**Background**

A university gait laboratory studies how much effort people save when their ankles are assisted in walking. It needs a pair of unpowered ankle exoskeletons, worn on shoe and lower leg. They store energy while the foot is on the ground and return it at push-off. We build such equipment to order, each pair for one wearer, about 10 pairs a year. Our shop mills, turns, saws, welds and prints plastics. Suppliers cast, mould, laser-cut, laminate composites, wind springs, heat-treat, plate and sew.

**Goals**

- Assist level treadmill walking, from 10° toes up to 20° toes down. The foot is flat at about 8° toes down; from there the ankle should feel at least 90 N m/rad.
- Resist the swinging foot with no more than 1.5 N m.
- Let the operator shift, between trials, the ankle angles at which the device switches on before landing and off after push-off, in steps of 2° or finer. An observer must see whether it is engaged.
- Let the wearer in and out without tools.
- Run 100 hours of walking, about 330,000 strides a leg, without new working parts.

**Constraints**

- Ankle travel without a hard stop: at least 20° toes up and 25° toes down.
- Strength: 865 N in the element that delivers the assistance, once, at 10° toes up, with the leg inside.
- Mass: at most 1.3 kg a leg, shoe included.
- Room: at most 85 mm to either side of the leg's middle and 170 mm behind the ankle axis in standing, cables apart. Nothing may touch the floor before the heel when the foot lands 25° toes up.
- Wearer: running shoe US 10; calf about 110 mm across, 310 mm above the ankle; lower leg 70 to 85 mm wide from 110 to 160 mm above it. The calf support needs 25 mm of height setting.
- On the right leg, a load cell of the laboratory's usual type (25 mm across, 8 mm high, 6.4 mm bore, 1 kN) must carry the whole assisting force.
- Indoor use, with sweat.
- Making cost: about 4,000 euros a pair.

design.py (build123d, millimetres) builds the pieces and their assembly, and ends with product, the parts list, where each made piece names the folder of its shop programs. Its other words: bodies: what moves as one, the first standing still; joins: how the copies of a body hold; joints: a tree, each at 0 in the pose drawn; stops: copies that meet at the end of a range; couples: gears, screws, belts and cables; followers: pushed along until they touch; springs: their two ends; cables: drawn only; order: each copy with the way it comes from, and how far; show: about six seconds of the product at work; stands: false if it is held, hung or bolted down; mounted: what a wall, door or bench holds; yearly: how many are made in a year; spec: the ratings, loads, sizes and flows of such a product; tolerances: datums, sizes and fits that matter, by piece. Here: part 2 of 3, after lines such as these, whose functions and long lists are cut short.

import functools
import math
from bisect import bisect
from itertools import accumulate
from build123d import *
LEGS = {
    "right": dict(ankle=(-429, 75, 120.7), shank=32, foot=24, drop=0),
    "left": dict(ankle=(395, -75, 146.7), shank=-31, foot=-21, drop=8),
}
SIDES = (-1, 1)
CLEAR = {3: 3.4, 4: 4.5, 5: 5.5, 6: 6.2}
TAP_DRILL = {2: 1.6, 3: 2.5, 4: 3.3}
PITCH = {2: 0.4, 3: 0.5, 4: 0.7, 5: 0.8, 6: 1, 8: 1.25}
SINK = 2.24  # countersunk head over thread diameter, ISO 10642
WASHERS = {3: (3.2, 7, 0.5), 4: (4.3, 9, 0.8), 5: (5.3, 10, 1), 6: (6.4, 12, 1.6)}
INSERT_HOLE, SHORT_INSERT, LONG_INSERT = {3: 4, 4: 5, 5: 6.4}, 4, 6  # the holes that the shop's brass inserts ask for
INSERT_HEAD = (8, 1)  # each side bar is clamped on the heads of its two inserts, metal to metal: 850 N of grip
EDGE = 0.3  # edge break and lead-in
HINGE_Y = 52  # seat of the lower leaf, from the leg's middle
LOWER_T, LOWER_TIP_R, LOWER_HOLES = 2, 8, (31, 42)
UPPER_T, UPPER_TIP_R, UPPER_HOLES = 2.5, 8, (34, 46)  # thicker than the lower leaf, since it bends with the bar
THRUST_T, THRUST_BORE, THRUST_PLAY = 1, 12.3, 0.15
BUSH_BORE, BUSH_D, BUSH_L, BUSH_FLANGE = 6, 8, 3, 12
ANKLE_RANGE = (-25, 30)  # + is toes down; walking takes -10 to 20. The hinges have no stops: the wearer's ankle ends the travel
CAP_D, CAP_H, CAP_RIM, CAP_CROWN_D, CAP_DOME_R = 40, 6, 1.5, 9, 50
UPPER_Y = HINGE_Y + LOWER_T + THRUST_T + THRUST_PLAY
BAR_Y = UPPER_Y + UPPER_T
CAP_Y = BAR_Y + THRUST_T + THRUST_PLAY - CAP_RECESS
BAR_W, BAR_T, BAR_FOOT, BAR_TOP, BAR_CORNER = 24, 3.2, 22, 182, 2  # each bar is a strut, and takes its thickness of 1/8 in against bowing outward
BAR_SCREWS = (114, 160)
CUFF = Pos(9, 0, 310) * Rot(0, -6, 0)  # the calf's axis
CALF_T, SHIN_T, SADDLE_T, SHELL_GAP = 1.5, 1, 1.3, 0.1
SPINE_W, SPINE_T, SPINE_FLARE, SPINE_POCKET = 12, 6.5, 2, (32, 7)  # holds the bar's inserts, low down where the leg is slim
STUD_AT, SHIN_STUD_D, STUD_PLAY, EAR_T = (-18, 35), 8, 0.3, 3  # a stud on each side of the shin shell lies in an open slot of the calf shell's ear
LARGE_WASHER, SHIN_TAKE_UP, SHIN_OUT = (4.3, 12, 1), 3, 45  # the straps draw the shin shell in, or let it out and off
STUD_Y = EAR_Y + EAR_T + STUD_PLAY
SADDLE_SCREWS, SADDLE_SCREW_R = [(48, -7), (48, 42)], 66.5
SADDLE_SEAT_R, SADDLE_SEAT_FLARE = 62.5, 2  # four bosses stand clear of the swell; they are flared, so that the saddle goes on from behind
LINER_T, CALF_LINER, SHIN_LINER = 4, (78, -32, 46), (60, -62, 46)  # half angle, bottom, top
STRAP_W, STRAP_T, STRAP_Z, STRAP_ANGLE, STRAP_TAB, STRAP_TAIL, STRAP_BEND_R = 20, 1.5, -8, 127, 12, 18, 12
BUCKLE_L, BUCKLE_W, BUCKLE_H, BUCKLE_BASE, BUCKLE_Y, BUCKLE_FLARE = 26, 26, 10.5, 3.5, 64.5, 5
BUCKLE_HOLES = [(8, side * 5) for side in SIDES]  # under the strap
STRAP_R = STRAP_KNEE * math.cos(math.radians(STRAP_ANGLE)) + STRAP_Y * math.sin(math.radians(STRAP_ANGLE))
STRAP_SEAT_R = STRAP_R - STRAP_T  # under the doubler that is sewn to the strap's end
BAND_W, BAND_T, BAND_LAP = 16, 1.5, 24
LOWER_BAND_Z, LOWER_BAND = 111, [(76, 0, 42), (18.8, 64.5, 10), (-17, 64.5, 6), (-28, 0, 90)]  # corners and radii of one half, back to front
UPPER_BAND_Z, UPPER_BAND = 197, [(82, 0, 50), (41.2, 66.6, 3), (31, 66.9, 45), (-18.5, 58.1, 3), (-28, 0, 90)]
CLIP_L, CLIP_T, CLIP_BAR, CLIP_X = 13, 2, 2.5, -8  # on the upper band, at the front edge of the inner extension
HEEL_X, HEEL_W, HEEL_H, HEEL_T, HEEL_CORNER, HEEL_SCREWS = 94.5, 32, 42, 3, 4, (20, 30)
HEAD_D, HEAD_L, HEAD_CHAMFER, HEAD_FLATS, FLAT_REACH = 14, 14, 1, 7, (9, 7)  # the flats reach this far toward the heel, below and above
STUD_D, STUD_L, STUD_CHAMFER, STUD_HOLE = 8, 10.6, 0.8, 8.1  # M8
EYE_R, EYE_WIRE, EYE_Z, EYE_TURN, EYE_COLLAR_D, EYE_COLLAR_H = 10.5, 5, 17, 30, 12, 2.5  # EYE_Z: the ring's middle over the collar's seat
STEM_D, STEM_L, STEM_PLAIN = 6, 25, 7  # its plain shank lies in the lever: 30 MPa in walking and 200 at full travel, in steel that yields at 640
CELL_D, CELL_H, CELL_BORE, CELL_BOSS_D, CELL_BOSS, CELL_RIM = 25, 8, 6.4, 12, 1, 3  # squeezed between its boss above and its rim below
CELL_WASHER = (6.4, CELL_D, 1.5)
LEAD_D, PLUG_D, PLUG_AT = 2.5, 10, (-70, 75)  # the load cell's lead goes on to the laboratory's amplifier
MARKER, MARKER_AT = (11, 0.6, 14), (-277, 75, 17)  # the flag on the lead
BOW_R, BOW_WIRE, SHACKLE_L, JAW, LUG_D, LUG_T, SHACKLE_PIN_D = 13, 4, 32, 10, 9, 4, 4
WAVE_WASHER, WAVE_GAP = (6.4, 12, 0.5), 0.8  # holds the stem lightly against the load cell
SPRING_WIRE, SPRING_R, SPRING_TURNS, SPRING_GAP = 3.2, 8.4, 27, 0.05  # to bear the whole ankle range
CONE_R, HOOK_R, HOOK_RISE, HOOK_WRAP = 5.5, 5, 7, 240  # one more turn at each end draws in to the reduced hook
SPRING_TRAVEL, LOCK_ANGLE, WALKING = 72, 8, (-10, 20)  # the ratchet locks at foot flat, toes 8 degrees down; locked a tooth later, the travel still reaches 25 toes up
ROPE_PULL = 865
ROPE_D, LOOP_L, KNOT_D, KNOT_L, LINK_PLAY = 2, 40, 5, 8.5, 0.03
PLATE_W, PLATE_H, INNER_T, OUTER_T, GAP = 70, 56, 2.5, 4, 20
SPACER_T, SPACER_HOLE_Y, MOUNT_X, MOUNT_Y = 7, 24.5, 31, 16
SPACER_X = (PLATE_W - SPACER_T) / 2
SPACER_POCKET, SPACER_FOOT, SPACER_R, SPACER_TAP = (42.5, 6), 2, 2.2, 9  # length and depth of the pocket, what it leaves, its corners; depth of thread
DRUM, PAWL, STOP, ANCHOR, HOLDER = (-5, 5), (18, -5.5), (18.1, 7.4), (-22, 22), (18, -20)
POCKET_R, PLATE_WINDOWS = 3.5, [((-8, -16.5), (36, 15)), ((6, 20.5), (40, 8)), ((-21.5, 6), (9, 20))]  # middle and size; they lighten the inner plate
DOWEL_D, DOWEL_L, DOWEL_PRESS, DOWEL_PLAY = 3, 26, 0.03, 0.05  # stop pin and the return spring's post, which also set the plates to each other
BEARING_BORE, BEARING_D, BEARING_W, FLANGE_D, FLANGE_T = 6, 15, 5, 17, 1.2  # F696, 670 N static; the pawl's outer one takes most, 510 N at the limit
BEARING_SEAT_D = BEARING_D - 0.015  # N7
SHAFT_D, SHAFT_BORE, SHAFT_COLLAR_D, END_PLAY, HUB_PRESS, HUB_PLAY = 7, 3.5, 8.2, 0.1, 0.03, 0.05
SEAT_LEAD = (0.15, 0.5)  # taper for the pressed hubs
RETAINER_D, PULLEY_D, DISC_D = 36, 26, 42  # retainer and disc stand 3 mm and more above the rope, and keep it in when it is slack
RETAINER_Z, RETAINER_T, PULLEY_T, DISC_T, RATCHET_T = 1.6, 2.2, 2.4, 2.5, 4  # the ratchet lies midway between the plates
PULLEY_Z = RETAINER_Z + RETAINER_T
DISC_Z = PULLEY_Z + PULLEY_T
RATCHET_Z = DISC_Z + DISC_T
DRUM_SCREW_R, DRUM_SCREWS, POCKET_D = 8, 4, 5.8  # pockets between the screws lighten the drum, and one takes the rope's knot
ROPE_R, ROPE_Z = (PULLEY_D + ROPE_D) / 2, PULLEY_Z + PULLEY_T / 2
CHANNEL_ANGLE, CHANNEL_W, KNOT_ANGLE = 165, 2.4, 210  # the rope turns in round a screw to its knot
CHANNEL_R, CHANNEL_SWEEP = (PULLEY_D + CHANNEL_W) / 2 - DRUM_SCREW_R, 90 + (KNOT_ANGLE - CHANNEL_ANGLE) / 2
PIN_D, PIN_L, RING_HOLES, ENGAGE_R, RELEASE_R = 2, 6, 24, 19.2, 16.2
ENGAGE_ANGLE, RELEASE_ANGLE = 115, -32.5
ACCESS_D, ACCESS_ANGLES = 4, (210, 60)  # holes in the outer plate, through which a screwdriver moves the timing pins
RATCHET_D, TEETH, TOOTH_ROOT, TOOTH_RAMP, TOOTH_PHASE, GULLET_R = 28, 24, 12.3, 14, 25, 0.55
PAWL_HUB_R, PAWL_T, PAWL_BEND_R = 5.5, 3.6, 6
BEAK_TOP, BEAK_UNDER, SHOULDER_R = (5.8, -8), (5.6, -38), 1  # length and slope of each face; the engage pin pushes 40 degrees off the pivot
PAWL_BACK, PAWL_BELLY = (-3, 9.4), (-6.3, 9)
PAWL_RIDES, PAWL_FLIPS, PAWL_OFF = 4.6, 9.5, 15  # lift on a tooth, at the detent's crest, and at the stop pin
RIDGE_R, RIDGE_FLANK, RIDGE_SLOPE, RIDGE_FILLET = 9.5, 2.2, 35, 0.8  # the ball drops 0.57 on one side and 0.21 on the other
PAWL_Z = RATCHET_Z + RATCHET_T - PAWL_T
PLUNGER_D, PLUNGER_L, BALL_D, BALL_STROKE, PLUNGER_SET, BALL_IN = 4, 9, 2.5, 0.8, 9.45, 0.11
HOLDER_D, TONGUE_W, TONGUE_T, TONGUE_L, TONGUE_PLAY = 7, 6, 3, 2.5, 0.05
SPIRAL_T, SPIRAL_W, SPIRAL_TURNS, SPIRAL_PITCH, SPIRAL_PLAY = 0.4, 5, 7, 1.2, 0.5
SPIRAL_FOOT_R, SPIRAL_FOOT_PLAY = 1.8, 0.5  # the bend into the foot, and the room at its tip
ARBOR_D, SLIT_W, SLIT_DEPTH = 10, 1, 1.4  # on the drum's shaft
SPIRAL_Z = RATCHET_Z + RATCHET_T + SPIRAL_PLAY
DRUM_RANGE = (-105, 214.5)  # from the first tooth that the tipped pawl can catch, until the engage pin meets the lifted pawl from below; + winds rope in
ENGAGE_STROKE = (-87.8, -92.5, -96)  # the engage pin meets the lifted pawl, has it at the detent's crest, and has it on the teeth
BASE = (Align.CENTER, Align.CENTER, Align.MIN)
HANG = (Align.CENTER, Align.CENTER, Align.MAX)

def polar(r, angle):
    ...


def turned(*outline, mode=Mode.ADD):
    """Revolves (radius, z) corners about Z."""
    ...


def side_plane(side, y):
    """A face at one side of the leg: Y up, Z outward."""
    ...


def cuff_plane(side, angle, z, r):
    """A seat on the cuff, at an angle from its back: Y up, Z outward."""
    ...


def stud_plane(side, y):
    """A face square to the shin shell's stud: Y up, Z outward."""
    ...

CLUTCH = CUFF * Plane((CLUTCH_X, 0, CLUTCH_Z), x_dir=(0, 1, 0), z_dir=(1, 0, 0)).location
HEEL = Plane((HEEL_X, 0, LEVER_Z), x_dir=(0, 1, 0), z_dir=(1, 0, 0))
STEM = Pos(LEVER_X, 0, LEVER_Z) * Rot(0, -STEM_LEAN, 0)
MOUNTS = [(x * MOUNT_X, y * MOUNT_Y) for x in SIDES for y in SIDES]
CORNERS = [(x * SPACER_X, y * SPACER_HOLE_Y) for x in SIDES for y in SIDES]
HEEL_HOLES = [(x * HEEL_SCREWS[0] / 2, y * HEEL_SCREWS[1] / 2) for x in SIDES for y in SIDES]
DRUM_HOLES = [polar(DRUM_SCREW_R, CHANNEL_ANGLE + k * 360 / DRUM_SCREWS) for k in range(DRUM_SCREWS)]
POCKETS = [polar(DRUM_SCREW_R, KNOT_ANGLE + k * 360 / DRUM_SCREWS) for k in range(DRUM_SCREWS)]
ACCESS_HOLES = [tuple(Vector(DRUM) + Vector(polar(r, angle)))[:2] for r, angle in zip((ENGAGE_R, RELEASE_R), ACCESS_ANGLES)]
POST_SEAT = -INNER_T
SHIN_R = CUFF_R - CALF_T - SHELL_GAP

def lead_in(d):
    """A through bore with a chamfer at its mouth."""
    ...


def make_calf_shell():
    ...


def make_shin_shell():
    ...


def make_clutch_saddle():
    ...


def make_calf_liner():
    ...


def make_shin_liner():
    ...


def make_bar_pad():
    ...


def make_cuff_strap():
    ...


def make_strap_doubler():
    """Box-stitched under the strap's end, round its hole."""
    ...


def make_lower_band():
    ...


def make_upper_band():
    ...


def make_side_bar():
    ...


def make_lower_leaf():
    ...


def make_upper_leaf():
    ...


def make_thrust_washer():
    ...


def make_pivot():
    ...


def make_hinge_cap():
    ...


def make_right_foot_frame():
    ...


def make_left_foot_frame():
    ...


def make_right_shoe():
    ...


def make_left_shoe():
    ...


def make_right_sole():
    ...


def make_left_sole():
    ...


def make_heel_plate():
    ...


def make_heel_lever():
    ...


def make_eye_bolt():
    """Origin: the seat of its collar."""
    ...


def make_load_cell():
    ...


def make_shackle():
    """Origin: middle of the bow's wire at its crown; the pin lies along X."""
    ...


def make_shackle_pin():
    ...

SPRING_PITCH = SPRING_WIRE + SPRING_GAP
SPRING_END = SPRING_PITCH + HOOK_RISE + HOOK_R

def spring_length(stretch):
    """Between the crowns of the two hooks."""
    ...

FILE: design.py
def main_spring(stretch):
    """Along Z from the lower hook's crown, with both hooks in the YZ plane."""
    length = spring_length(stretch)
    with BuildPart() as spring:
        with BuildLine() as wire:
            coil = Helix((length - 2 * SPRING_END) / SPRING_TURNS, length - 2 * SPRING_END, SPRING_R, center=(0, 0, SPRING_END))
            for end, way, z in ((0, -1, HOOK_R), (1, 1, length - HOOK_R)):
                turn = [(*polar(SPRING_R + (CONE_R - SPRING_R) * t * t * (3 - 2 * t), way * 360 * t), (coil @ end).Z + way * SPRING_PITCH * t)
                        for t in (k / 8 for k in range(1, 8))]
                bend = (CONE_R, 0, z - way * (HOOK_RISE - 1))
                Spline(coil @ end, *turn, bend, (0, way * HOOK_R, z), tangents=((coil % end) * way, (0, 0, way)), tangent_scalars=(1, 1.2))
                tip = polar(HOOK_R, HOOK_WRAP)
                ThreePointArc((0, way * HOOK_R, z), (0, 0, z + way * HOOK_R), (0, way * tip[0], z + way * tip[1]))
        with BuildSketch(wire.wire() ^ 0):
            Circle(SPRING_WIRE / 2)
        sweep(path=wire.wire())
    return spring.part


def make_rope_loop():
    """The rope's end, tied in a loop. Origin: middle of the rope at the loop's crown."""
    r = (SPRING_WIRE + ROPE_D) / 2 + 0.3
    with BuildPart() as loop:
        with BuildLine(Plane.XZ) as cord:
            FilletPolyline((-1.1, LOOP_L), (-r - 0.05, 0), (r + 0.05, 0), (1.1, LOOP_L), radius=r - 0.1)
        with BuildSketch(cord.wire() ^ 0):
            Circle(ROPE_D / 2)
        sweep(path=cord.wire())
        with Locations((0, 0, LOOP_L)):  # the knot
            Cylinder(KNOT_D / 2, 2 * KNOT_D)
        fillet(loop.edges().filter_by(GeomType.CIRCLE).filter_by(lambda e: abs(e.radius - KNOT_D / 2) < 0.01).sort_by(Axis.Z)[-1], 1.5)
    return loop.part


def make_rope_knot():
    """The rope's other end: a figure of eight, too thick for the pulley's channel."""
    with BuildPart() as knot:
        Cylinder(KNOT_D / 2, KNOT_L, align=BASE)
        fillet(knot.edges().filter_by(GeomType.CIRCLE), ROPE_D / 2)
    return knot.part


# ======================================================================== Clutch

def clutch_plate(thickness, inside, dowel_hole):
    """What both plates share; they are bored to one pattern from their inside faces."""
    with BuildPart() as plate:
        Box(PLATE_W, PLATE_H, thickness, align=BASE)
        for d, spots in ((BEARING_SEAT_D, (DRUM, PAWL)), (dowel_hole, (STOP, ANCHOR))):
            with Locations(*[Pos(*spot) * inside for spot in spots]):
                lead_in(d)
        with Locations(*MOUNTS, *CORNERS):
            Hole(CLEAR[3] / 2)
        with BuildSketch():
            with Locations(HOLDER):
                SlotOverall(TONGUE_W + TONGUE_PLAY, TONGUE_T + TONGUE_PLAY)
        extrude(amount=thickness, mode=Mode.SUBTRACT)
    return plate.part


def make_inner_plate():
    with BuildPart() as plate:
        add(clutch_plate(INNER_T, Pos(0, 0, INNER_T), DOWEL_D - DOWEL_PRESS))
        with BuildSketch():
            for at, size in PLATE_WINDOWS:
                with Locations(at):
                    RectangleRounded(*size, POCKET_R)
        extrude(amount=INNER_T, mode=Mode.SUBTRACT)
    return plate.part


def make_outer_plate():
    with BuildPart() as plate:
        add(clutch_plate(OUTER_T, Rot(180, 0, 0), DOWEL_D + DOWEL_PLAY))
        with Locations(*ACCESS_HOLES):
            Hole(ACCESS_D / 2)
    return plate.part


def make_side_spacer():
    """Its pocket faces -X, and is open toward the cover."""
    with BuildPart() as spacer:
        Box(SPACER_T, PLATE_H, GAP, align=BASE)
        with Locations(*[(MOUNT_X - SPACER_X, y * MOUNT_Y) for y in SIDES]):
            Hole(CLEAR[3] / 2)
        with Locations(*[(0, y * SPACER_HOLE_Y) for y in SIDES]):
            Hole(TAP_DRILL[3] / 2)
            with Locations((0, 0, SPACER_TAP / 2), (0, 0, GAP - SPACER_TAP / 2)):
                Cylinder(3 / 2, SPACER_TAP, mode=Mode.SUBTRACT)  # M3 from both ends
        with BuildSketch(Plane.YZ.offset(-SPACER_T / 2)):
            with Locations((0, SPACER_FOOT + GAP)):
                RectangleRounded(SPACER_POCKET[0], 2 * GAP, SPACER_R)
        extrude(amount=SPACER_POCKET[1], mode=Mode.SUBTRACT)
    return spacer.part


SHAFT_ENDS = (FLANGE_T - BEARING_W, GAP - FLANGE_T + BEARING_W)
SHAFT_SHOULDERS = (FLANGE_T + END_PLAY, GAP - FLANGE_T - END_PLAY)
COLLAR_Z, ARBOR_END = RATCHET_Z + RATCHET_T, SPIRAL_Z + SPIRAL_W


def make_pawl_shaft():
    """The pawl is pressed on up to the collar."""
    (z0, z3), (z1, z2), journal, seat = SHAFT_ENDS, SHAFT_SHOULDERS, BEARING_BORE / 2, SHAFT_D / 2
    with BuildPart() as shaft:
        turned((0, z0), (journal - EDGE, z0), (journal, z0 + EDGE), (journal, z1), (seat - SEAT_LEAD[0], z1), (seat, z1 + SEAT_LEAD[1]), (seat, COLLAR_Z),
               (SHAFT_COLLAR_D / 2, COLLAR_Z), (SHAFT_COLLAR_D / 2, z2), (journal, z2), (journal, z3 - EDGE), (journal - EDGE, z3), (0, z3))
        Hole(SHAFT_BORE / 2)
    return shaft.part


def make_drum_shaft():
    """The same shaft with an arbor, in whose slit the return spring hooks; the ratchet is pressed on up to it."""
    with BuildPart() as shaft:
        add(make_pawl_shaft())
        with Locations((0, 0, COLLAR_Z)):
            Cylinder(ARBOR_D / 2, ARBOR_END - COLLAR_Z, align=BASE)
        Hole(SHAFT_BORE / 2)
        with Locations((ARBOR_D / 2, 0, COLLAR_Z)):
            Box(2 * SLIT_DEPTH, SLIT_W, GAP, align=BASE, mode=Mode.SUBTRACT)
    return shaft.part


def make_retainer():
    with BuildPart() as retainer:
        Cylinder(RETAINER_D / 2, RETAINER_T, align=BASE)
        with Locations((0, 0, RETAINER_T)):
            lead_in(SHAFT_D + HUB_PLAY)
        with Locations(Plane.XY.reverse()), Locations(*[(x, -y) for x, y in DRUM_HOLES]):
            CounterSinkHole(CLEAR[3] / 2, SINK * 3 / 2, counter_sink_angle=90)
    return retainer.part


def drum_disc(d, thickness):
    """What pulley and timing disc share."""
    with BuildPart() as disc:
        Cylinder(d / 2, thickness, align=BASE)
        with Locations((0, 0, thickness)):
            lead_in(SHAFT_D + HUB_PLAY)
        with Locations(*DRUM_HOLES):
            Hole(CLEAR[3] / 2)
        with Locations(*POCKETS):
            Hole(POCKET_D / 2)
    return disc.part


def rope_channel():
    """Its inner wall runs on from the pulley's rim without an edge."""
    with BuildSketch() as channel:
        with BuildLine(mode=Mode.PRIVATE) as middle:
            CenterArc(DRUM_HOLES[0], CHANNEL_R, CHANNEL_ANGLE, CHANNEL_SWEEP)
        SlotArc(middle.edge(), CHANNEL_W)
    return channel.sketch


def make_pulley():
    with BuildPart() as pulley:
        add(drum_disc(PULLEY_D, PULLEY_T))
        extrude(rope_channel(), PULLEY_T, both=True, mode=Mode.SUBTRACT)
    return pulley.part


def make_timing_disc():
    with BuildPart() as disc:
        add(drum_disc(DISC_D, DISC_T))
        for r, angle in ((ENGAGE_R, ENGAGE_ANGLE), (RELEASE_R, RELEASE_ANGLE)):
            with PolarLocations(r, RING_HOLES, angle):
                Hole(PIN_D / 2)  # M2
    return disc.part


CREST = polar(RATCHET_D / 2, -TOOTH_RAMP)
GULLET_ANGLE = math.atan2(-CREST[1], CREST[0] - TOOTH_ROOT)
NOSE = Vector(TOOTH_ROOT + GULLET_R / math.tan(GULLET_ANGLE / 2), -GULLET_R).rotate(Axis.Z, TOOTH_PHASE) + Vector(DRUM) - Vector(PAWL)  # seated in a gullet


def make_ratchet():
    with BuildSketch() as gullet:
        Polygon((TOOTH_ROOT, 0), CREST, polar(RATCHET_D / 2 + 2, -TOOTH_RAMP / 2), (RATCHET_D / 2 + 2, 0), align=None)
        fillet(gullet.vertices().sort_by(Axis.X)[0], GULLET_R)
    with BuildPart() as ratchet:
        with BuildSketch():
            Circle(RATCHET_D / 2)
            with PolarLocations(0, TEETH, TOOTH_PHASE):
                add(gullet.sketch, mode=Mode.SUBTRACT)
        extrude(amount=RATCHET_T)
        with Locations((0, 0, RATCHET_T)):
            lead_in(SHAFT_D - HUB_PRESS)
        with Locations(*DRUM_HOLES):
            Hole(3 / 2)  # M3
        with Locations(*POCKETS):
            Hole(POCKET_D / 2)
    return ratchet.part


def make_pawl():
    """The engage pin comes down on the beak, the release pin passes under the belly, and the tail's ridge tips over the plunger's ball."""
    heading, half, tail = (BEAK_TOP[1] + BEAK_UNDER[1]) / 2, (BEAK_TOP[1] - BEAK_UNDER[1]) / 2, PAWL_FLIPS - 90
    tip, ridge = NOSE - polar(GULLET_R / math.sin(math.radians(half)), heading), Vector(polar(RIDGE_R, tail))
    flanks = [ridge + polar(RIDGE_FLANK, tail + side * (90 + RIDGE_SLOPE)) for side in SIDES]
    with BuildPart() as pawl:
        with BuildSketch():
            with BuildLine():
                FilletPolyline(polar(PAWL_HUB_R, 45), PAWL_BACK, tip + polar(*BEAK_TOP), tip, tip + polar(*BEAK_UNDER), PAWL_BELLY, (-PAWL_HUB_R, 0),
                               radius=[PAWL_BEND_R, SHOULDER_R, GULLET_R, PAWL_BEND_R, PAWL_BEND_R])
                CenterArc((0, 0), PAWL_HUB_R, 180, tail + 115)
                FilletPolyline(polar(PAWL_HUB_R, tail - 65), flanks[0], ridge, flanks[1], polar(PAWL_HUB_R, tail + 65), radius=RIDGE_FILLET)
                CenterArc((0, 0), PAWL_HUB_R, 45, tail + 20)
            make_face()
        extrude(amount=PAWL_T, dir=(0, 0, 1))
        with Locations((0, 0, PAWL_T)):
            lead_in(SHAFT_D - HUB_PRESS)
    return pawl.part


def make_detent_holder():
    with BuildPart() as holder:
        Cylinder(HOLDER_D / 2, GAP, align=BASE)
        with BuildSketch(Plane.XY.offset(-TONGUE_L)):
            SlotOverall(TONGUE_W, TONGUE_T)
        extrude(amount=GAP + 2 * TONGUE_L)
        with Locations(Pos(0, 0, PAWL_Z + PAWL_T / 2) * Rot(90, 0, 0)):
            Hole(PLUNGER_D / 2, HOLDER_D)  # M4
    return holder.part


SPIRAL_R, SPIRAL_EYE_R = ((d + SPIRAL_T) / 2 + LINK_PLAY for d in (ARBOR_D, DOWEL_D))  # middle of the strip, on the arbor and round the post
SPIRAL_EYE_X, ANCHOR_WAY = SPIRAL_R + SPIRAL_TURNS * SPIRAL_PITCH - SPIRAL_EYE_R, Vector(ANCHOR) - Vector(DRUM)
SPIRAL_EYE = Vector(SPIRAL_EYE_X, math.sqrt(ANCHOR_WAY.length ** 2 - SPIRAL_EYE_X ** 2))
SLIT_ANGLE = SPIRAL_EYE.get_angle(ANCHOR_WAY)
SPIRAL_HOOK = (ARBOR_D / 2 - SLIT_DEPTH + SPIRAL_T / 2, (SLIT_W - SPIRAL_T) / 2)  # its tip, against the side of the slit
SPIRAL_FOOT = Vector(SPACER_T - PLATE_W / 2 - SPACER_POCKET[1] + SPIRAL_FOOT_PLAY, (SPACER_POCKET[0] - SPIRAL_T) / 2 - LINK_PLAY) - Vector(ANCHOR)  # its tip, from the post
SPIRAL_KNEE = 180 - math.degrees(math.asin((SPIRAL_FOOT.Y + SPIRAL_FOOT_R) / (SPIRAL_EYE_R + SPIRAL_FOOT_R))) - SLIT_ANGLE  # how far the tail wraps the post


def make_return_spring():
    """A flat spiral: a hook along X for the arbor's slit, half turns that grow by half a pitch, and a tail whose open eye runs on into a foot."""
    knee = SPIRAL_EYE + polar(SPIRAL_EYE_R + SPIRAL_FOOT_R, SPIRAL_KNEE)
    with BuildPart() as spring:
        with BuildSketch():
            with BuildLine():
                ends = []
                for out in (-SPIRAL_T / 2, SPIRAL_T / 2):
                    r, hook = SPIRAL_R + out, SPIRAL_HOOK[1] - out
                    start = math.degrees(math.asin(hook / r))
                    Line((SPIRAL_HOOK[0], hook), CenterArc((0, 0), r, start, 180 - start) @ 0)
                    for k in range(1, 2 * SPIRAL_TURNS):
                        turn = CenterArc((k % 2 * SPIRAL_PITCH / 2, 0), r + k * SPIRAL_PITCH / 2, k % 2 * 180, 180)
                    eye = CenterArc(SPIRAL_EYE, SPIRAL_EYE_R + out, 0, SPIRAL_KNEE)
                    Line(turn @ 1, eye @ 0)
                    bend = CenterArc(knee, SPIRAL_FOOT_R - out, SPIRAL_KNEE + 180, 90 - SLIT_ANGLE - SPIRAL_KNEE)
                    foot = Line(bend @ 1, SPIRAL_EYE + (SPIRAL_FOOT + (0, out)).rotate(Axis.Z, -SLIT_ANGLE))
                    ends.append(((SPIRAL_HOOK[0], hook), foot @ 1))
                for a, b in zip(*ends):
                    Line(a, b)
            make_face()
        extrude(amount=SPIRAL_W, dir=(0, 0, 1))
    return spring.part


# ======================================================================== Bought parts

def socket(af, top, depth):
    with BuildSketch(Plane.XY.offset(top)) as key:
        RegularPolygon(af / 2, 6, major_radius=False)
    extrude(key.sketch, -depth, mode=Mode.SUBTRACT)


def shank(d, length):
    return (0, -length), (0.38 * d, -length), (d / 2, 0.12 * d - length)


@functools.cache
def make_button_screw(d, length):
    with BuildPart() as screw:
        with BuildSketch(Plane.XZ):
            with BuildLine():
                Polyline((0.4 * d, 0.55 * d), (0, 0.55 * d), *shank(d, length), (d / 2, 0), (0.95 * d, 0), (0.95 * d, 0.08 * d))
                RadiusArc((0.95 * d, 0.08 * d), (0.4 * d, 0.55 * d), -1.1 * d)
            make_face()
        revolve(axis=Axis.Z)
        socket({3: 2, 4: 2.5, 5: 3}[d], 0.55 * d, 0.35 * d)
    return screw.part


@functools.cache
def make_sunk_screw(d, length):
    with BuildPart() as screw:
        turned(*shank(d, length), (d / 2, (1 - SINK) * d / 2), (SINK * d / 2, 0), (0, 0))
        socket({3: 2, 4: 2.5}[d], 0, 0.4 * d)
    return screw.part


@functools.cache
def make_nut(d, af, high, collar=0):
    with BuildPart() as nut:
        with BuildSketch():
            RegularPolygon(af / 2, 6, major_radius=False)
        extrude(amount=high)
        turned((0, 0), (af / 2, 0), (0.6 * af, 0.06 * af), (0.6 * af, high - 0.06 * af), (af / 2, high), (0, high), mode=Mode.INTERSECT)
        if collar:
            turned((0, high), (0.47 * af, high), (0.47 * af, high + collar / 2), (0.4 * af, high + collar), (0, high + collar))
        Hole(d / 2)
    return nut.part


@functools.cache
def make_ring(bore, d, length, align=BASE):
    with BuildPart() as ring:
        Cylinder(d / 2, length, align=align)
        Hole(bore / 2)
    return ring.part


def make_insert(d, length):
    return make_ring(d, INSERT_HOLE[d], length, HANG)


def make_headed_insert():
    with BuildPart() as insert:
        add(make_insert(5, LONG_INSERT))
        add(make_ring(5, *INSERT_HEAD, HANG))
    return insert.part


@functools.cache
def make_dowel(d, length):
    with BuildPart() as pin:
        Cylinder(d / 2, length, align=BASE)
        chamfer(pin.edges().filter_by(GeomType.CIRCLE), d / 10)
    return pin.part


def make_timing_pin():
    """A headless screw with a plain shank."""
    with BuildPart() as pin:
        add(make_dowel(PIN_D, PIN_L))
        with Locations((0, 0, PIN_L)):
            Box(2 * PIN_D, 0.3, 0.7, align=HANG, mode=Mode.SUBTRACT)
    return pin.part


def make_bush():
    with BuildPart() as bush:
        turned((BUSH_BORE / 2, -BUSH_L), (BUSH_D / 2 - EDGE, -BUSH_L), (BUSH_D / 2, 0.5 - BUSH_L), (BUSH_D / 2, 0), (BUSH_FLANGE / 2, 0),
               (BUSH_FLANGE / 2, THRUST_T), (BUSH_BORE / 2 + EDGE, THRUST_T), (BUSH_BORE / 2, THRUST_T - EDGE))
    return bush.part


def make_bearing_outer():
    """With its balls; the flange lies on z = 0."""
    with BuildPart() as ring:
        turned((6.3, FLANGE_T - BEARING_W), (BEARING_D / 2 - 0.2, FLANGE_T - BEARING_W), (BEARING_D / 2, FLANGE_T - BEARING_W + 0.2), (BEARING_D / 2, 0),
               (FLANGE_D / 2, 0), (FLANGE_D / 2, FLANGE_T), (6.3, FLANGE_T))
        with Locations((0, 0, FLANGE_T - BEARING_W / 2)), PolarLocations(5.37, 9):
            Sphere(1.15)
    return ring.part


def make_bearing_inner():
    with BuildPart() as ring:
        with Locations((0, 0, FLANGE_T)):
            Cylinder(4.2, BEARING_W, align=HANG)
        Hole(BEARING_BORE / 2)
    return ring.part


def make_plunger_body():
    with BuildPart() as body:
        Cylinder(PLUNGER_D / 2, PLUNGER_L, align=HANG)
        chamfer(body.edges().filter_by(GeomType.CIRCLE), EDGE)
        Cylinder(BALL_D / 2 + 0.02, 0.6 * PLUNGER_L, align=HANG, mode=Mode.SUBTRACT)
        with Locations((0, 0, -PLUNGER_L)):
            Box(2 * PLUNGER_D, 0.6, 0.7, align=BASE, mode=Mode.SUBTRACT)
    return body.part


def make_plunger_ball():
    with BuildPart() as ball:
        with Locations((0, 0, BALL_STROKE - BALL_D / 2)):
            Sphere(BALL_D / 2)
    return ball.part

def make_buckle():
    """The strap enters at -X and is pinched under the cam."""
    cam = BUCKLE_BASE + STRAP_T - 0.3
    with BuildPart() as buckle:
        with BuildSketch(Plane.XZ) as cheek:
            Polygon((-BUCKLE_L / 2, 0), (BUCKLE_L / 2, 0), (BUCKLE_L / 2, BUCKLE_H / 2), (0, BUCKLE_H), (-BUCKLE_L / 2, BUCKLE_H), align=None)
            fillet(cheek.vertices().group_by(Axis.Y)[-1], 3)
        extrude(amount=BUCKLE_W / 2, both=True)
        with Locations((0, 0, BUCKLE_BASE)):
            Box(BUCKLE_L, STRAP_W + 1, BUCKLE_H, align=BASE, mode=Mode.SUBTRACT)
        with BuildSketch(Plane.XZ):
            with Locations((-7, cam + 2.6)):
                Circle(2.6)
            with Locations((-2, BUCKLE_H - 1.9)):
                SlotOverall(12, 2)
        extrude(amount=STRAP_W / 2 + 1, both=True)
        with Locations((0, 0, BUCKLE_BASE)), Locations(*BUCKLE_HOLES):
            CounterSinkHole(CLEAR[3] / 2, SINK * 3 / 2, BUCKLE_BASE + 1, counter_sink_angle=90)
    return buckle.part


def make_band_clip():
    """A frame with a middle bar, which lies on the band; its two lips grip the band's edges."""
    with BuildPart() as clip:
        with BuildSketch():
            RectangleRounded(CLIP_L, BAND_W + 2 * CLIP_BAR, CLIP_BAR / 2)
        extrude(amount=CLIP_T)
        extrude(clip.faces().sort_by(Axis.Z)[0], BAND_T - EDGE)
        Box(CLIP_L, BAND_W - EDGE, BAND_T, align=HANG, mode=Mode.SUBTRACT)
        with GridLocations((CLIP_L - CLIP_BAR) / 2, 0, 2, 1):
            Box((CLIP_L - 3 * CLIP_BAR) / 2, BAND_W - EDGE, CLIP_T, align=BASE, mode=Mode.SUBTRACT)
    return clip.part


def make_lead_marker():
    """It clips round the lead, which runs along X."""
    with BuildPart() as marker:
        Box(*MARKER)
        with Locations(Rot(0, 90, 0)):
            Cylinder(LEAD_D / 2 + MARKER[1], MARKER[0])
            Hole(LEAD_D / 2, MARKER[0])
    return marker.part


def make_plug():
    with BuildPart() as plug:
        turned((0, 0), (2.5, 0), (4, 10), (4, 24), (PLUG_D / 2, 24), (PLUG_D / 2, 34), (3.5, 34), (3.5, 28), (0, 28))
    return plug.part


# ======================================================================== Where everything stands

def rope_exit(ankle, drop):
    """Where the rope leaves the pulley, in the foot's axes. ankle: + is toes down."""
    return (Rot(0, ankle, 0) * Pos(0, 0, -drop) * CLUTCH * Pos(*DRUM, ROPE_Z) * Pos(ROPE_R, 0)).position


def lean(start, end):
    return math.degrees(math.atan2(end.X - start.X, end.Z - start.Z))


def per_degree(size, ankles):
    return (size(ankles[1]) - size(ankles[0])) / (ankles[1] - ankles[0])


EYE = (STEM * Pos(0, 0, HEAD_FLATS / 2 + EYE_Z + EYE_R)).position
ROPE_PER_DEGREE = -per_degree(lambda ankle: (rope_exit(ankle, 0) - EYE).length, WALKING)


class Leg:
    """The axes of one leg's bodies, and the places of all its copies."""

    def __init__(self, name, ankle, shank, foot, drop):
        self.name, self.angle, self.drop = name, shank - foot, drop
        self.shank, self.foot = Pos(*ankle) * Rot(0, shank, 0), Pos(*ankle) * Rot(0, foot, 0)
        self.cuff = self.shank * Pos(0, 0, -drop)
        self.clutch = self.cuff * CLUTCH
        self.drum, self.pawl = (self.clutch * Pos(*at) for at in (DRUM, PAWL))
        self.spiral = self.drum * Pos(0, 0, SPIRAL_Z) * Rot(0, 0, SLIT_ANGLE)
        self.plunger = self.pawl * Pos(0, -PLUNGER_SET, PAWL_Z + PAWL_T / 2) * Rot(-90, 0, 0)
        self.heel, self.stem = self.foot * HEEL.location, self.foot * STEM
        self.stretch = (LOCK_ANGLE - self.angle) * ROPE_PER_DEGREE
        self.lift = WAVE_GAP * (name == "right")
        pulley, self.eye = rope_exit(self.angle, drop), EYE + STEM.z_axis.direction * self.lift
        shackle = Pos(self.eye) * Rot(0, lean(self.eye, pulley), 0) * Pos(0, 0, -(EYE_WIRE + BOW_WIRE) / 2 - LINK_PLAY)
        self.shackle, pin = self.foot * shackle, (shackle * Pos(0, 0, SHACKLE_L)).position
        self.line = self.shackle * Pos(0, 0, SHACKLE_L) * Rot(-math.degrees(math.asin(pulley.Y / (pulley - pin).length)), 0, 0)
        self.aim = per_degree(lambda ankle: lean(pin, rope_exit(ankle, drop)), ANKLE_RANGE)  # the spring's swing for a degree of ankle
        self.spring = self.line * Pos(0, 0, -(SHACKLE_PIN_D + SPRING_WIRE) / 2 - LINK_PLAY)
        self.loop = self.spring * Pos(0, 0, spring_length(self.stretch) - (SPRING_WIRE + ROPE_D) / 2 - LINK_PLAY)
        self.bodies = self.places()
        self.at = {name: places for body in self.bodies.values() for name, places in body.items()}

    def hinge(self, body, y, *heights):
        return [body * side_plane(side, y).location * Pos(0, z) for side in SIDES for z in heights or (0,)]

    def round_cuff(self, r, *spots):
        return [self.cuff * cuff_plane(side, *spot, r).location for side in SIDES for spot in spots]

    def in_clutch(self, z, spots, flip=0):
        return [self.clutch * Pos(*spot, z) * Rot(flip, 0, 0) for spot in spots]

    def places(self):
        hinge, round_cuff, in_clutch = self.hinge, self.round_cuff, self.in_clutch
        shank, foot, cuff, drum, hand, right = self.shank, self.foot, self.cuff, self.drum, self.name.capitalize(), self.name == "right"
        bar_face, lower_holes, on_washers = BAR_Y + BAR_T, [-y for y in LOWER_HOLES], GAP + OUTER_T + WASHERS[3][2]
        buckles = [at * Rot(0, 0, 90 + 90 * side) for side, at in zip(SIDES, round_cuff(BUCKLE_Y, (90, STRAP_Z)))]
        bearings = lambda spot: in_clutch(0, [spot]) + in_clutch(GAP, [spot], 180)
        studs = lambda y: [cuff * stud_plane(side, y).location for side in SIDES]
        strap_ends = lambda r: round_cuff(r, (STRAP_ANGLE, STRAP_Z))
        under_lever, over_lever = (self.stem * Pos(0, 0, side * HEAD_FLATS / 2) for side in SIDES)
        below = lambda depth: [under_lever * Rot(180, 0, 0) * Pos(0, 0, depth)]
        return {
            "shank": {
                "Calf shell": [cuff], "Clutch saddle": [cuff], "Calf liner": [cuff * CUFF],
                "Bar pad": hinge(cuff, BAR_Y - SPINE_T - LINER_T),
                "Saddle insert": round_cuff(SADDLE_SEAT_R, *SADDLE_SCREWS), "Saddle screw, thread lock": round_cuff(SADDLE_SCREW_R, *SADDLE_SCREWS),
                "Buckle": buckles,
                "Buckle insert": [at * Pos(*hole) for at in buckles for hole in BUCKLE_HOLES],
                "Buckle screw, thread lock": [at * Pos(*hole, BUCKLE_BASE) for at in buckles for hole in BUCKLE_HOLES],
                "Lower band": [shank * Pos(0, 0, LOWER_BAND_Z)] * right, "Upper band": [shank * Pos(0, 0, UPPER_BAND_Z)] * right,
                "Band clip": [shank * CLIP] * right,
                "Side bar": hinge(shank, BAR_Y),
                "Bar insert": hinge(cuff, BAR_Y, *BAR_SCREWS), "Bar washer": hinge(cuff, bar_face, *BAR_SCREWS),
                "Bar screw, nylon patch": hinge(cuff, bar_face + WASHERS[5][2], *BAR_SCREWS),
                "Upper leaf": hinge(shank, UPPER_Y), "Hinge bush": [at * Rot(180, 0, 0) for at in hinge(shank, UPPER_Y)],
                "Upper leaf screw": hinge(shank, bar_face, *UPPER_HOLES),
                "Upper leaf nut": [at * Rot(180, 0, 0) for at in hinge(shank, UPPER_Y, *UPPER_HOLES)],
                "Post insert": in_clutch(POST_SEAT, MOUNTS), "Mounting screw, nylon patch": in_clutch(SPACER_FOOT, MOUNTS),
                "Cover washer": in_clutch(GAP + OUTER_T, CORNERS),
                "Inner plate": in_clutch(-INNER_T, [(0, 0)]), "Outer plate": in_clutch(GAP, [(0, 0)]),
                "Side spacer": [self.clutch * Rot(0, 0, 90 - 90 * side) * Pos(SPACER_X, 0) for side in SIDES],
                "Housing screw, nylon patch": in_clutch(-INNER_T, CORNERS, 180) + in_clutch(on_washers, CORNERS),
                "Bearing outer ring": bearings(DRUM) + bearings(PAWL),
                "Stop pin": in_clutch(-INNER_T, [STOP]), "Spring post": in_clutch(-INNER_T, [ANCHOR]),
                "Detent holder": in_clutch(0, [HOLDER]), "Detent plunger": [self.plunger],
                "Return spring": [self.spiral],
            },
            "shin": {
                "Shin shell": [cuff], "Shin liner": [cuff * CUFF * Rot(0, 0, 180)],
                "Shin insert": studs(STUD_Y), "Stud washer": studs(STUD_Y), "Shin screw, thread lock": studs(STUD_Y + LARGE_WASHER[2]),
                "Cuff strap": [cuff * CUFF * Pos(0, 0, STRAP_Z) * Rot(90 - 90 * side, 0, 0) for side in SIDES],
                "Strap insert": strap_ends(STRAP_SEAT_R), "Strap doubler": strap_ends(STRAP_SEAT_R), "Strap washer": strap_ends(STRAP_R + STRAP_T),
                "Strap screw, thread lock": strap_ends(STRAP_R + STRAP_T + LARGE_WASHER[2]),
            },
            "foot": {
                f"{hand} foot frame": [foot], f"{hand} shoe": [foot], f"{hand} sole": [foot],
                "Lower leaf": hinge(foot, HINGE_Y), "Pivot": hinge(foot, HINGE_Y),
                "Thrust washer": hinge(foot, HINGE_Y + LOWER_T) + hinge(foot, BAR_Y + THRUST_PLAY),
                "Hinge cap": hinge(foot, CAP_Y), "Cap screw, thread lock": hinge(foot, CAP_Y + CAP_H),
                "Frame insert": hinge(foot, HINGE_Y, *lower_holes) + [self.heel * Pos(*at) for at in HEEL_HOLES],
                "Lower leaf screw, thread lock": hinge(foot, HINGE_Y + LOWER_T, *lower_holes),
                "Heel plate": [self.heel], "Heel screw, thread lock": [self.heel * Pos(*at, HEEL_T) for at in HEEL_HOLES],
                "Heel lever": [self.heel * Pos(0, 0, HEEL_T)], "Lever nut, thread lock": [self.heel * Rot(180, 0, 0)],
                # The left eye is tightened down on its collar. The right one slides in the lever and through the load cell: its nut is run up only until
                # the wave washer presses, so the whole pull goes from nut and washer through the cell into the lever
                "Anchor eye": [over_lever * Pos(0, 0, self.lift) * Rot(0, 0, EYE_TURN)],
                "Wave washer": [over_lever] * right, "Load cell": [under_lever] * right, "Cell washer": below(CELL_H) * right,
                "Eye washer": below(0) * (not right), "Eye lock nut": below(CELL_H + CELL_WASHER[2] if right else WASHERS[6][2]),
                "Lead plug": [PLUG] * right, "Lead marker": [Pos(MARKER_AT)] * right,
                "Shackle": [self.shackle], "Shackle pin": [self.shackle * Pos(0, 0, SHACKLE_L) * Rot(0, 90, 0)],
                f"{hand} main spring": [self.spring],
            },
            "rope end": {"Rope loop": [self.loop]},
            "drum": {
                "Drum shaft": [drum * Rot(0, 0, SLIT_ANGLE)], "Drum bearing inner ring": bearings(DRUM),
                "Retainer": [drum * Pos(0, 0, RETAINER_Z)], "Pulley": [drum * Pos(0, 0, PULLEY_Z)],
                "Timing disc": [drum * Pos(0, 0, DISC_Z)], "Ratchet": [drum * Pos(0, 0, RATCHET_Z)],
                "Drum screw, thread lock": [drum * Pos(*at, RETAINER_Z) * Rot(180, 0, 0) for at in DRUM_HOLES],
                "Rope knot": [drum * Pos(*POCKETS[0], PULLEY_Z)],
                "Engage pin": [drum * Pos(*polar(ENGAGE_R, ENGAGE_ANGLE), DISC_Z)],
                "Release pin": [drum * Pos(*polar(RELEASE_R, RELEASE_ANGLE), DISC_Z)],
            },
            "pawl": {"Pawl shaft": [self.pawl], "Pawl bearing inner ring": bearings(PAWL), "Pawl": [self.pawl * Pos(0, 0, PAWL_Z)]},
            "detent": {"Detent ball": [self.plunger * Pos(0, 0, -BALL_IN)]},
        }

    def all(self, *names):
        """The names of this leg's copies of these pieces."""
        first = lambda name: 1 if self is RIGHT else 1 + len(RIGHT.at.get(name, []))
        return [f"{name}-{first(name) + k}" for name in names for k in range(len(self.at[name]))]

    def one(self, name, k=0):
        return self.all(name)[k]


BAND_RUN = [Vector(x, -y, UPPER_BAND_Z) for x, y, _ in UPPER_BAND[2:4]]
BAND_WAY = (BAND_RUN[0] - BAND_RUN[1]).normalized()
CLIP = Plane(BAND_RUN[0] + BAND_WAY * (CLIP_X - BAND_RUN[0].X), x_dir=BAND_WAY, z_dir=BAND_WAY.cross(Vector(0, 0, 1))).offset(BAND_T).location
PLUG = Pos(*PLUG_AT, PLUG_D / 2) * Rot(0, 90, 0)
RIGHT, LEFT = BOTH = [Leg(name, **pose) for name, pose in LEGS.items()]


def placed(name, piece):
    return [at * piece for leg in BOTH for at in leg.at.get(name, [])]


def point(frame, *xyz):
    return [round(v, 4) for v in (frame * Pos(*xyz)).position]


def way(frame, *xyz):
    return [round(v, 6) for v in (frame * Pos(*xyz)).position - frame.position]


# ======================================================================== How it moves and goes together

def joints(leg):
    n, shank, out = leg.name, f"{leg.name} shank", way(leg.clutch, 0, 0, 1)
    return [
        {"name": f"{n} ankle", "type": "hinge", "on": "feet", "moves": shank, "at": point(leg.foot, 0, 0, 0), "axis": [0, 1, 0],
         "range": [end - leg.angle for end in ANKLE_RANGE], "holds_by": "load"},
        # No guide: the spring hangs free between shackle and rope, and the shackle swings with it in the eye. No stop ends its stretch
        {"name": f"{n} spring", "type": "turn-slide", "on": "feet", "moves": f"{n} rope end", "at": point(leg.spring, 0, 0, 0), "axis": way(leg.line, 0, 0, 1),
         "about": [0, 1, 0], "range": {"slide": [-leg.stretch, SPRING_TRAVEL - leg.stretch], "turn": [leg.aim * (end - leg.angle) for end in ANKLE_RANGE]},
         "holds_by": "load", "flexes": leg.one(f"{n.capitalize()} main spring")},
        {"name": f"{n} drum", "type": "hinge", "on": shank, "moves": f"{n} drum", "at": point(leg.drum, 0, 0, GAP / 2), "axis": out,
         "range": list(DRUM_RANGE), "after": {f"{n} pawl": PAWL_OFF}, "holds_by": "load"},
        {"name": f"{n} pawl", "type": "hinge", "on": shank, "moves": f"{n} pawl", "at": point(leg.pawl, 0, 0, GAP / 2), "axis": way(leg.clutch, 0, 0, -1),
         "range": [0, PAWL_OFF], "holds_by": [leg.one("Detent ball"), leg.one("Pawl")]},
        {"name": f"{n} detent", "type": "slide", "on": shank, "moves": f"{n} detent", "at": point(leg.plunger, 0, 0, 0), "axis": way(leg.plunger, 0, 0, -1),
         "range": [-BALL_IN, BALL_STROKE - BALL_IN]},
        # With the two cam buckles open the shin shell comes off forward, and the leg goes in from the front
        {"name": f"{n} shin shell", "type": "slide", "on": shank, "moves": f"{n} shin", "at": point(leg.cuff * CUFF, STUD_AT[0], 0, STUD_AT[1]),
         "axis": way(leg.cuff * CUFF, -1, 0, 0), "range": [-SHIN_TAKE_UP, SHIN_OUT], "comes_out": True, "holds_by": [leg.one("Buckle"), leg.one("Cuff strap")]},
    ]


def stops(leg):
    n, one = leg.name, leg.one
    return [
        *[{"joint": f"{n} drum", "at": end, "between": [one(name), one("Pawl")]} for end, name in zip(DRUM_RANGE, ("Ratchet", "Engage pin"))],
        {"joint": f"{n} pawl", "at": 0, "between": [one("Pawl"), one("Ratchet")]},
        {"joint": f"{n} pawl", "at": PAWL_OFF, "between": [one("Pawl"), one("Stop pin")]},
        {"joint": f"{n} shin shell", "at": -SHIN_TAKE_UP, "between": [one("Shin shell"), one("Calf shell")]},
    ]


def couple(leg):
    """The rope keeps the spring aimed at the clutch."""
    return {"follows": f"{leg.name} spring.turn", "drive": f"{leg.name} ankle", "ratio": leg.aim, "cable": True}


def springs(leg):
    n, middle = leg.name, SPIRAL_W / 2
    return [{"copy": leg.one(f"{n.capitalize()} main spring"), "from": ["feet", point(leg.spring, 0, 0, 0)],
             "to": [f"{n} rope end", point(leg.spring, 0, 0, spring_length(leg.stretch))]},
            {"copy": leg.one("Return spring"), "from": [f"{n} shank", point(leg.spiral, SPIRAL_EYE.X, SPIRAL_EYE.Y + SPIRAL_EYE_R, middle)],
             "to": [f"{n} drum", point(leg.spiral, *SPIRAL_HOOK, middle)]}]


def gait(leg):
    """One stride from the leg's pose on: per cent of the stride, drum angle, stretch of the spring, lift of the pawl."""
    peak = max(other.stretch for other in BOTH)
    stride = [
        (0, ENGAGE_STROKE[2], 0, PAWL_RIDES),  # heel strike: the engage pin has tipped the pawl on
        (8, 2, 0, PAWL_RIDES), (9, 2, 0, 1),  # the return spring winds in slack, the pawl rides the teeth
        (10, 0, 0, 0),  # foot flat: the ratchet locks
        (50, 0, peak, 0),  # the shank has rolled over the foot
        (60, 0, 0, 0),  # the spring has given its work back
        (61, 10, 0, PAWL_RIDES), (63, 28, 0, PAWL_RIDES),
        (65, 42, 0, PAWL_FLIPS), (66, 50, 0, PAWL_OFF),  # the release pin tips the pawl off, and passes under it
        (70, 100, 0, PAWL_OFF),  # toe off
        (96, ENGAGE_STROKE[0], 0, PAWL_OFF),  # free swing, until the toes are 2 degrees up
        (98, ENGAGE_STROKE[1], 0, PAWL_FLIPS),
    ]
    now = 50 if leg.stretch else 10
    keys = sorted(((t - now) % 100, *state) for t, *state in stride)
    return [*keys, (100, *keys[0][1:])]


def show(seconds=6):
    times, steps = sorted({key[0] for leg in BOTH for key in gait(leg)}), []
    for before, t in zip(times, times[1:]):
        move = {}
        for leg in BOTH:
            a, b = next(pair for pair in zip(gait(leg), gait(leg)[1:]) if pair[1][0] >= t)
            drum, stretch, pawl = (u + (v - u) * (t - a[0]) / (b[0] - a[0]) for u, v in zip(a[1:], b[1:]))
            ankle = LOCK_ANGLE + (math.radians(drum) * ROPE_R - stretch) / ROPE_PER_DEGREE
            move |= {f"{leg.name} ankle": ankle - leg.angle, f"{leg.name} spring.slide": stretch - leg.stretch, f"{leg.name} drum": drum, f"{leg.name} pawl": pawl}
        steps.append({"move": move, "seconds": seconds * (t - before) / 100, "steady": True})
    return steps


def joins(leg):
    one, every, hand = leg.one, leg.all, leg.name.capitalize()
    frame, shoe, sole = every(f"{hand} foot frame", f"{hand} shoe", f"{hand} sole")
    into = lambda host, *names: [[copy, host, "press"] for copy in every(*names)]
    pairs = lambda a, b, how="press": [[p, q, how] for p, q in zip(every(a), every(b))]
    plates = every("Inner plate", "Outer plate")
    return [
        # The inserts are pushed in hot, and their knurls bed in the nylon
        *into(one("Calf shell"), "Bar insert", "Saddle insert", "Buckle insert"), *into(one("Shin shell"), "Shin insert", "Strap insert"),
        *into(one("Clutch saddle"), "Post insert"), *into(frame, "Frame insert"),
        *pairs("Calf liner", "Calf shell", "glue"), *pairs("Shin liner", "Shin shell", "glue"),
        *[[pad, one("Calf shell"), "glue"] for pad in every("Bar pad")], *pairs("Strap doubler", "Cuff strap", "sew"),
        *[[copy, one("Calf shell"), "tie"] for copy in every("Upper band", "Lower band")], *pairs("Band clip", "Upper band", "clamp"),
        # Polyurethane shoe cement on primed faces: the upper into the frame, and the sole under the frame and on under the upper's toe,
        # so that the frame's tip is shut in between them
        [shoe, frame, "glue"], [sole, frame, "glue"], [sole, shoe, "glue"],
        *pairs("Pivot", "Lower leaf"), *pairs("Hinge bush", "Upper leaf"),
        *[[ring, plate, "press"] for ring, plate in zip(every("Bearing outer ring"), plates * 2)],
        *into(plates[0], "Stop pin", "Spring post"),
        # Ratchet and pawl are true press fits; the bearings' inner rings are a push fit between shoulders
        *into(one("Drum shaft"), "Ratchet", "Drum bearing inner ring"), *into(one("Pawl shaft"), "Pawl", "Pawl bearing inner ring"),
        [one("Shackle"), one("Anchor eye"), "linked"], [one("Rope loop"), one(f"{hand} main spring"), "tie"],
    ]


def order(leg):
    n, one, every, hand = leg.name, leg.one, leg.all, leg.name.capitalize()

    def put(copies, frame=None, xyz=(0, 0, 1), travel=40):
        return {"put": copies if isinstance(copies, list) else [copies], **({"from": way(frame, *xyz), "travel": travel} if frame else {})}

    def each(name, which=slice(None), sense=1, travel=25):
        """Every copy goes in along its own axis."""
        return [put(copy, at, (0, 0, sense), travel) for copy, at in list(zip(every(name), leg.at[name]))[which]]

    def group(name, *steps):
        return {"group": f"{n} {name}", "steps": list(steps)}

    def bearing(k, inner, sense):
        return put([one("Bearing outer ring", k), one(inner, k % 2)], leg.clutch, (0, 0, sense), 10)

    wound = lambda name, how="wound": [{"put": [copy], "in_place": how} for copy in every(name)]
    c, down, back, front = leg.clutch, (0, 0, -1), (1, 0, 0), (-1, 0, 0)
    steps = [
        group("shin shell", put(one("Shin shell")), *each("Shin insert"), *each("Strap insert"), put(one("Shin liner"), leg.cuff * CUFF, back, 80),
              *each("Stud washer"), *each("Shin screw, thread lock"),
              *each("Strap doubler"), *wound("Cuff strap", "threaded"), *each("Strap washer"), *each("Strap screw, thread lock")),
        # The rope is threaded out through the pulley's channel, and hangs from the drum from then on
        group("drum", put(one("Drum shaft")), put(one("Ratchet"), c, down), put(one("Timing disc"), c, down), put(one("Pulley"), c, down),
              put(one("Retainer"), c, down), *each("Drum screw, thread lock"), *each("Engage pin"), *each("Release pin"), *each("Rope knot")),
        group("pawl", put(one("Pawl shaft")), put(one("Pawl"), c, down)),
        group("detent", put(one("Detent holder")), put(every("Detent plunger", "Detent ball"), leg.plunger, down, 20)),
        group("cover", put(one("Outer plate")), bearing(1, "Drum bearing inner ring", -1), bearing(3, "Pawl bearing inner ring", -1)),
        group("housing", put(one("Inner plate")), bearing(0, "Drum bearing inner ring", 1), bearing(2, "Pawl bearing inner ring", 1),
              *each("Stop pin"), *each("Spring post"), *each("Side spacer"), *each("Housing screw, nylon patch", slice(4))),
        # The clutch is built and closed on the bare saddle. Through the saddle's window an anvil backs the inner rings while the shafts go in,
        # and the shafts' ends while the cover's bearings are pushed on by their inner rings, so that no force passes through the balls
        group("clutch", put(one("Clutch saddle")), *each("Post insert"), put(f"@{n} housing", c), *each("Mounting screw, nylon patch", travel=35),
              put(f"@{n} drum", c), put(f"@{n} pawl", c), put(one("Return spring"), c), put(f"@{n} detent", c), put(f"@{n} cover", c),
              *each("Cover washer"), *each("Housing screw, nylon patch", slice(4, 8))),
        put(one("Calf shell"), leg.cuff, travel=400) if leg is LEFT else put(one("Calf shell")),
        *each("Bar insert"), *each("Saddle insert"), *each("Buckle insert"), put(one("Calf liner"), leg.cuff * CUFF, travel=110), *each("Bar pad", sense=-1),
        put(f"@{n} clutch", leg.cuff * CUFF, back, 80), *each("Saddle screw, thread lock"),
        *each("Buckle"), *each("Buckle screw, thread lock"), put(f"@{n} shin shell", leg.cuff * CUFF, front, 80),
        group("heel lever", put(one("Heel plate")), *each("Heel lever"), *each("Lever nut, thread lock")),
        group("foot", put(one(f"{hand} foot frame")), *each("Frame insert"), put(one(f"{hand} shoe"), leg.foot, (0, 0, 1), 120),
              put(one(f"{hand} sole"), leg.foot, down, 60), put(f"@{n} heel lever", leg.heel), *each("Heel screw, thread lock"),
              *each("Wave washer"), *each("Anchor eye", travel=40), *each("Load cell", sense=-1), *each("Cell washer"), *each("Eye washer"), *each("Eye lock nut")),
    ]
    for k, out in enumerate(leg.at["Lower leaf"]):
        this, two = slice(k, k + 1), slice(2 * k, 2 * k + 2)
        steps += [
            group(f"upright {k + 1}", put(one("Upper leaf", k)), *each("Hinge bush", this), *each("Side bar", this),
                  *each("Upper leaf screw", two), *each("Upper leaf nut", two)),
            group(f"hinge {k + 1}", put(one("Lower leaf", k)), *each("Pivot", this, -1), *each("Thrust washer", this),
                  put(f"@{n} upright {k + 1}", out), *each("Thrust washer", slice(k + 2, k + 3)), *each("Hinge cap", this), *each("Cap screw, thread lock", this)),
            put(f"@{n} hinge {k + 1}", out), *each("Bar washer", two), *each("Bar screw, nylon patch", two),
        ]
    return steps + [
        {"put": [f"@{n} foot"], "from": way(leg.foot, *down), "travel": 120}, *each("Lower leaf screw, thread lock"),
        *wound("Lower band"), *wound("Upper band"), *each("Band clip"),
        {"put": [one("Shackle")], "along": one("Anchor eye")},
        put(one(f"{hand} main spring"), leg.line, (0, 1, 0), 30), *each("Shackle pin", travel=30), *wound("Rope loop", "tied"),
        *each("Lead plug"), *each("Lead marker"),
    ]


def loads(leg):
    """The rope's pull at both of its ends, and the shin's push that answers it. It peaks with the toes up, and acts along the line that the rope then has."""
    line, cuff = (rope_exit(WALKING[0], leg.drop) - leg.eye).normalized(), leg.cuff * CUFF
    shin = round(ROPE_PULL * leg.eye.cross(line).length / (CUFF.position.Z + STRAP_Z))
    return [{"on": leg.one("Anchor eye"), "newtons": ROPE_PULL, "way": way(leg.foot, *line), "at": point(leg.foot, *leg.eye)},
            {"on": leg.one("Pulley"), "newtons": ROPE_PULL, "way": way(leg.shank * Rot(0, -WALKING[0], 0), *-line), "at": point(leg.drum, ROPE_R, 0, ROPE_Z)},
            {"on": leg.one("Shin shell"), "newtons": shin, "way": way(cuff, -1, 0, 0), "at": point(cuff, SHIN_T - SHIN_R, 0, STRAP_Z)}]


def cables(leg):
    n, drum = leg.name, leg.drum * Pos(0, 0, ROPE_Z)
    wrap = lambda body, a: [body, point(drum, *polar(ROPE_R, a), 0), way(drum, *polar(1, a + 90), 0)]
    turn_in = lambda a: [f"{n} drum", point(drum * Pos(DRUM_HOLES[0]), *polar(CHANNEL_R, a), 0), way(drum, *polar(1, a + 90), 0)]
    rope = [[f"{n} rope end", point(leg.loop, 0, 0, LOOP_L + KNOT_D), way(leg.line, 0, 0, 1)],
            *[wrap(f"{n} shank", a) for a in (0, 25, 50)], *[turn_in(CHANNEL_ANGLE + CHANNEL_SWEEP * k / 3) for k in range(4)]]
    found = [{"d": ROPE_D, "finish": "#d8d0b8 plastic", "through": rope}]
    if leg is RIGHT:
        outlet = leg.stem * Pos(CELL_D / 2 + 4, 0, -(HEAD_FLATS + CELL_BOSS + CELL_H) / 2)
        lead = [["feet", point(outlet, 0, 0, 0), way(outlet, 1, 0, 0)], ["feet", list(MARKER_AT), [1, 0, 0]], ["feet", point(PLUG, 0, 0, 0), way(PLUG, 0, 0, 1)]]
        found.append({"d": LEAD_D, "finish": "white plastic", "through": lead})
    return found


if __name__ == "__main__":
    button, sunk, insert = make_button_screw, make_sunk_screw, make_insert
    assembly = Compound(children=[
        *placed("Calf shell", make_calf_shell()),  # Calf shell
        *placed("Shin shell", make_shin_shell()),  # Shin shell
        *placed("Clutch saddle", make_clutch_saddle()),  # Clutch saddle
        *placed("Calf liner", make_calf_liner()),  # Calf liner
        *placed("Shin liner", make_shin_liner()),  # Shin liner
        *placed("Bar pad", make_bar_pad()),  # Bar pad
        *placed("Shin insert", insert(4, SHORT_INSERT)),  # Shin insert
        *placed("Stud washer", make_ring(*LARGE_WASHER)),  # Stud washer
        *placed("Shin screw, thread lock", button(4, 6)),  # Shin screw, thread lock
        *placed("Saddle insert", insert(4, SHORT_INSERT)),  # Saddle insert
        *placed("Saddle screw, thread lock", button(4, 8)),  # Saddle screw, thread lock
        *placed("Buckle", make_buckle()),  # Buckle
        *placed("Buckle insert", insert(3, SHORT_INSERT)),  # Buckle insert
        *placed("Buckle screw, thread lock", sunk(3, 8)),  # Buckle screw, thread lock
        *placed("Cuff strap", make_cuff_strap()),  # Cuff strap
        *placed("Strap insert", insert(4, SHORT_INSERT)),  # Strap insert
        *placed("Strap doubler", make_strap_doubler()),  # Strap doubler
        *placed("Strap washer", make_ring(*LARGE_WASHER)),  # Strap washer
        *placed("Strap screw, thread lock", button(4, 8)),  # Strap screw, thread lock
        *placed("Lower band", make_lower_band()),  # Lower band
        *placed("Upper band", make_upper_band()),  # Upper band
        *placed("Band clip", make_band_clip()),  # Band clip
        *placed("Side bar", make_side_bar()),  # Side bar
        *placed("Bar insert", make_headed_insert()),  # Bar insert
        *placed("Bar washer", make_ring(*WASHERS[5])),  # Bar washer
        *placed("Bar screw, nylon patch", button(5, 10)),  # Bar screw, nylon patch
        *placed("Upper leaf", make_upper_leaf()),  # Upper leaf
        *placed("Hinge bush", make_bush()),  # Hinge bush
        *placed("Upper leaf screw", button(4, 12)),  # Upper leaf screw
        *placed("Upper leaf nut", make_nut(4, 7, 3.2, 1.8)),  # Upper leaf nut
        *placed("Lower leaf", make_lower_leaf()),  # Lower leaf
        *placed("Pivot", make_pivot()),  # Pivot
        *placed("Thrust washer", make_thrust_washer()),  # Thrust washer
        *placed("Hinge cap", make_hinge_cap()),  # Hinge cap
        *placed("Cap screw, thread lock", sunk(3, 10)),  # Cap screw, thread lock
        *placed("Lower leaf screw, thread lock", button(4, 8)),  # Lower leaf screw, thread lock
        RIGHT.foot * make_right_foot_frame(),  # Right foot frame-1
        LEFT.foot * make_left_foot_frame(),  # Left foot frame-1
        RIGHT.foot * make_right_shoe(),  # Right shoe-1
        LEFT.foot * make_left_shoe(),  # Left shoe-1
        RIGHT.foot * make_right_sole(),  # Right sole-1
        LEFT.foot * make_left_sole(),  # Left sole-1
        *placed("Frame insert", insert(4, LONG_INSERT)),  # Frame insert
        *placed("Heel plate", make_heel_plate()),  # Heel plate
        *placed("Heel screw, thread lock", sunk(4, 10)),  # Heel screw, thread lock
        *placed("Heel lever", make_heel_lever()),  # Heel lever
        *placed("Lever nut, thread lock", make_nut(STUD_D, 13, 6.8)),  # Lever nut, thread lock
        *placed("Anchor eye", make_eye_bolt()),  # Anchor eye
        *placed("Wave washer", make_ring(*WAVE_WASHER)),  # Wave washer
        *placed("Load cell", make_load_cell()),  # Load cell
        *placed("Cell washer", make_ring(*CELL_WASHER)),  # Cell washer
        *placed("Lead plug", make_plug()),  # Lead plug
        *placed("Lead marker", make_lead_marker()),  # Lead marker
        *placed("Eye washer", make_ring(*WASHERS[6])),  # Eye washer
        *placed("Eye lock nut", make_nut(STEM_D, 10, 5.2, 1.8)),  # Eye lock nut
        *placed("Shackle", make_shackle()),  # Shackle
        *placed("Shackle pin", make_shackle_pin()),  # Shackle pin
        RIGHT.spring * main_spring(RIGHT.stretch),  # Right main spring-1
        LEFT.spring * main_spring(LEFT.stretch),  # Left main spring-1
        *placed("Rope loop", make_rope_loop()),  # Rope loop
        *placed("Post insert", insert(3, 5)),  # Post insert
        *placed("Mounting screw, nylon patch", button(3, 10)),  # Mounting screw, nylon patch
        *placed("Inner plate", make_inner_plate()),  # Inner plate
        *placed("Outer plate", make_outer_plate()),  # Outer plate
        *placed("Side spacer", make_side_spacer()),  # Side spacer
        *placed("Housing screw, nylon patch", button(3, 10)),  # Housing screw, nylon patch
        *placed("Cover washer", make_ring(*WASHERS[3])),  # Cover washer
        *placed("Bearing outer ring", make_bearing_outer()),  # Bearing outer ring
        *placed("Drum bearing inner ring", make_bearing_inner()),  # Drum bearing inner ring
        *placed("Pawl bearing inner ring", make_bearing_inner()),  # Pawl bearing inner ring
        *placed("Drum shaft", make_drum_shaft()),  # Drum shaft
        *placed("Retainer", make_retainer()),  # Retainer
        *placed("Pulley", make_pulley()),  # Pulley
        *placed("Timing disc", make_timing_disc()),  # Timing disc
        *placed("Ratchet", make_ratchet()),  # Ratchet
        *placed("Drum screw, thread lock", sunk(3, 10)),  # Drum screw, thread lock
        *placed("Rope knot", make_rope_knot()),  # Rope knot
        *placed("Engage pin", make_timing_pin()),  # Engage pin
        *placed("Release pin", make_timing_pin()),  # Release pin
        *placed("Pawl shaft", make_pawl_shaft()),  # Pawl shaft
        *placed("Pawl", make_pawl()),  # Pawl

        *placed("Stop pin", make_dowel(DOWEL_D, DOWEL_L)),  # Stop pin
        *placed("Detent holder", make_detent_holder()),  # Detent holder
        *placed("Detent plunger", make_plunger_body()),  # Detent plunger
        *placed("Detent ball", make_plunger_ball()),  # Detent ball
        *placed("Spring post", make_dowel(DOWEL_D, DOWEL_L)),  # Spring post
        *placed("Return spring", make_return_spring()),  # Return spring
    ])


def made(folder, material, finish, **more):
    return {"folder": folder, "material": material, "finish": finish, **more}


def bought(name, material, finish, grams, **more):
    return {"bought": name, "material": material, "finish": finish, "grams": grams, **more}


def thread(male, d, start, end):
    return {"male": male, "d": d, "pitch": PITCH[d], "from": list(start), "to": list(end)}


CARBON, WEBBING, ALUMINIUM, STEEL = "#1d2126 plastic", "#121212 plastic", "anodised aluminium", "stainless steel"
BEARING, PLUNGER = "flanged ball bearing F696, 6 x 15 x 5, open, greased", "ball plunger M4 x 9, slot, steel, 4 to 9 N, with nylon locking patch"
MAIN_SPRING, ROPE = "extension spring 3.2 x 20 x 121, coned ends, 7.9 N/mm, 570 N, chrome-silicon wire", "braided aramid rope 2 mm, 3.5 kN"
SHACKLE = "bow shackle 4 mm with screw pin, stainless A4, 160 kg"
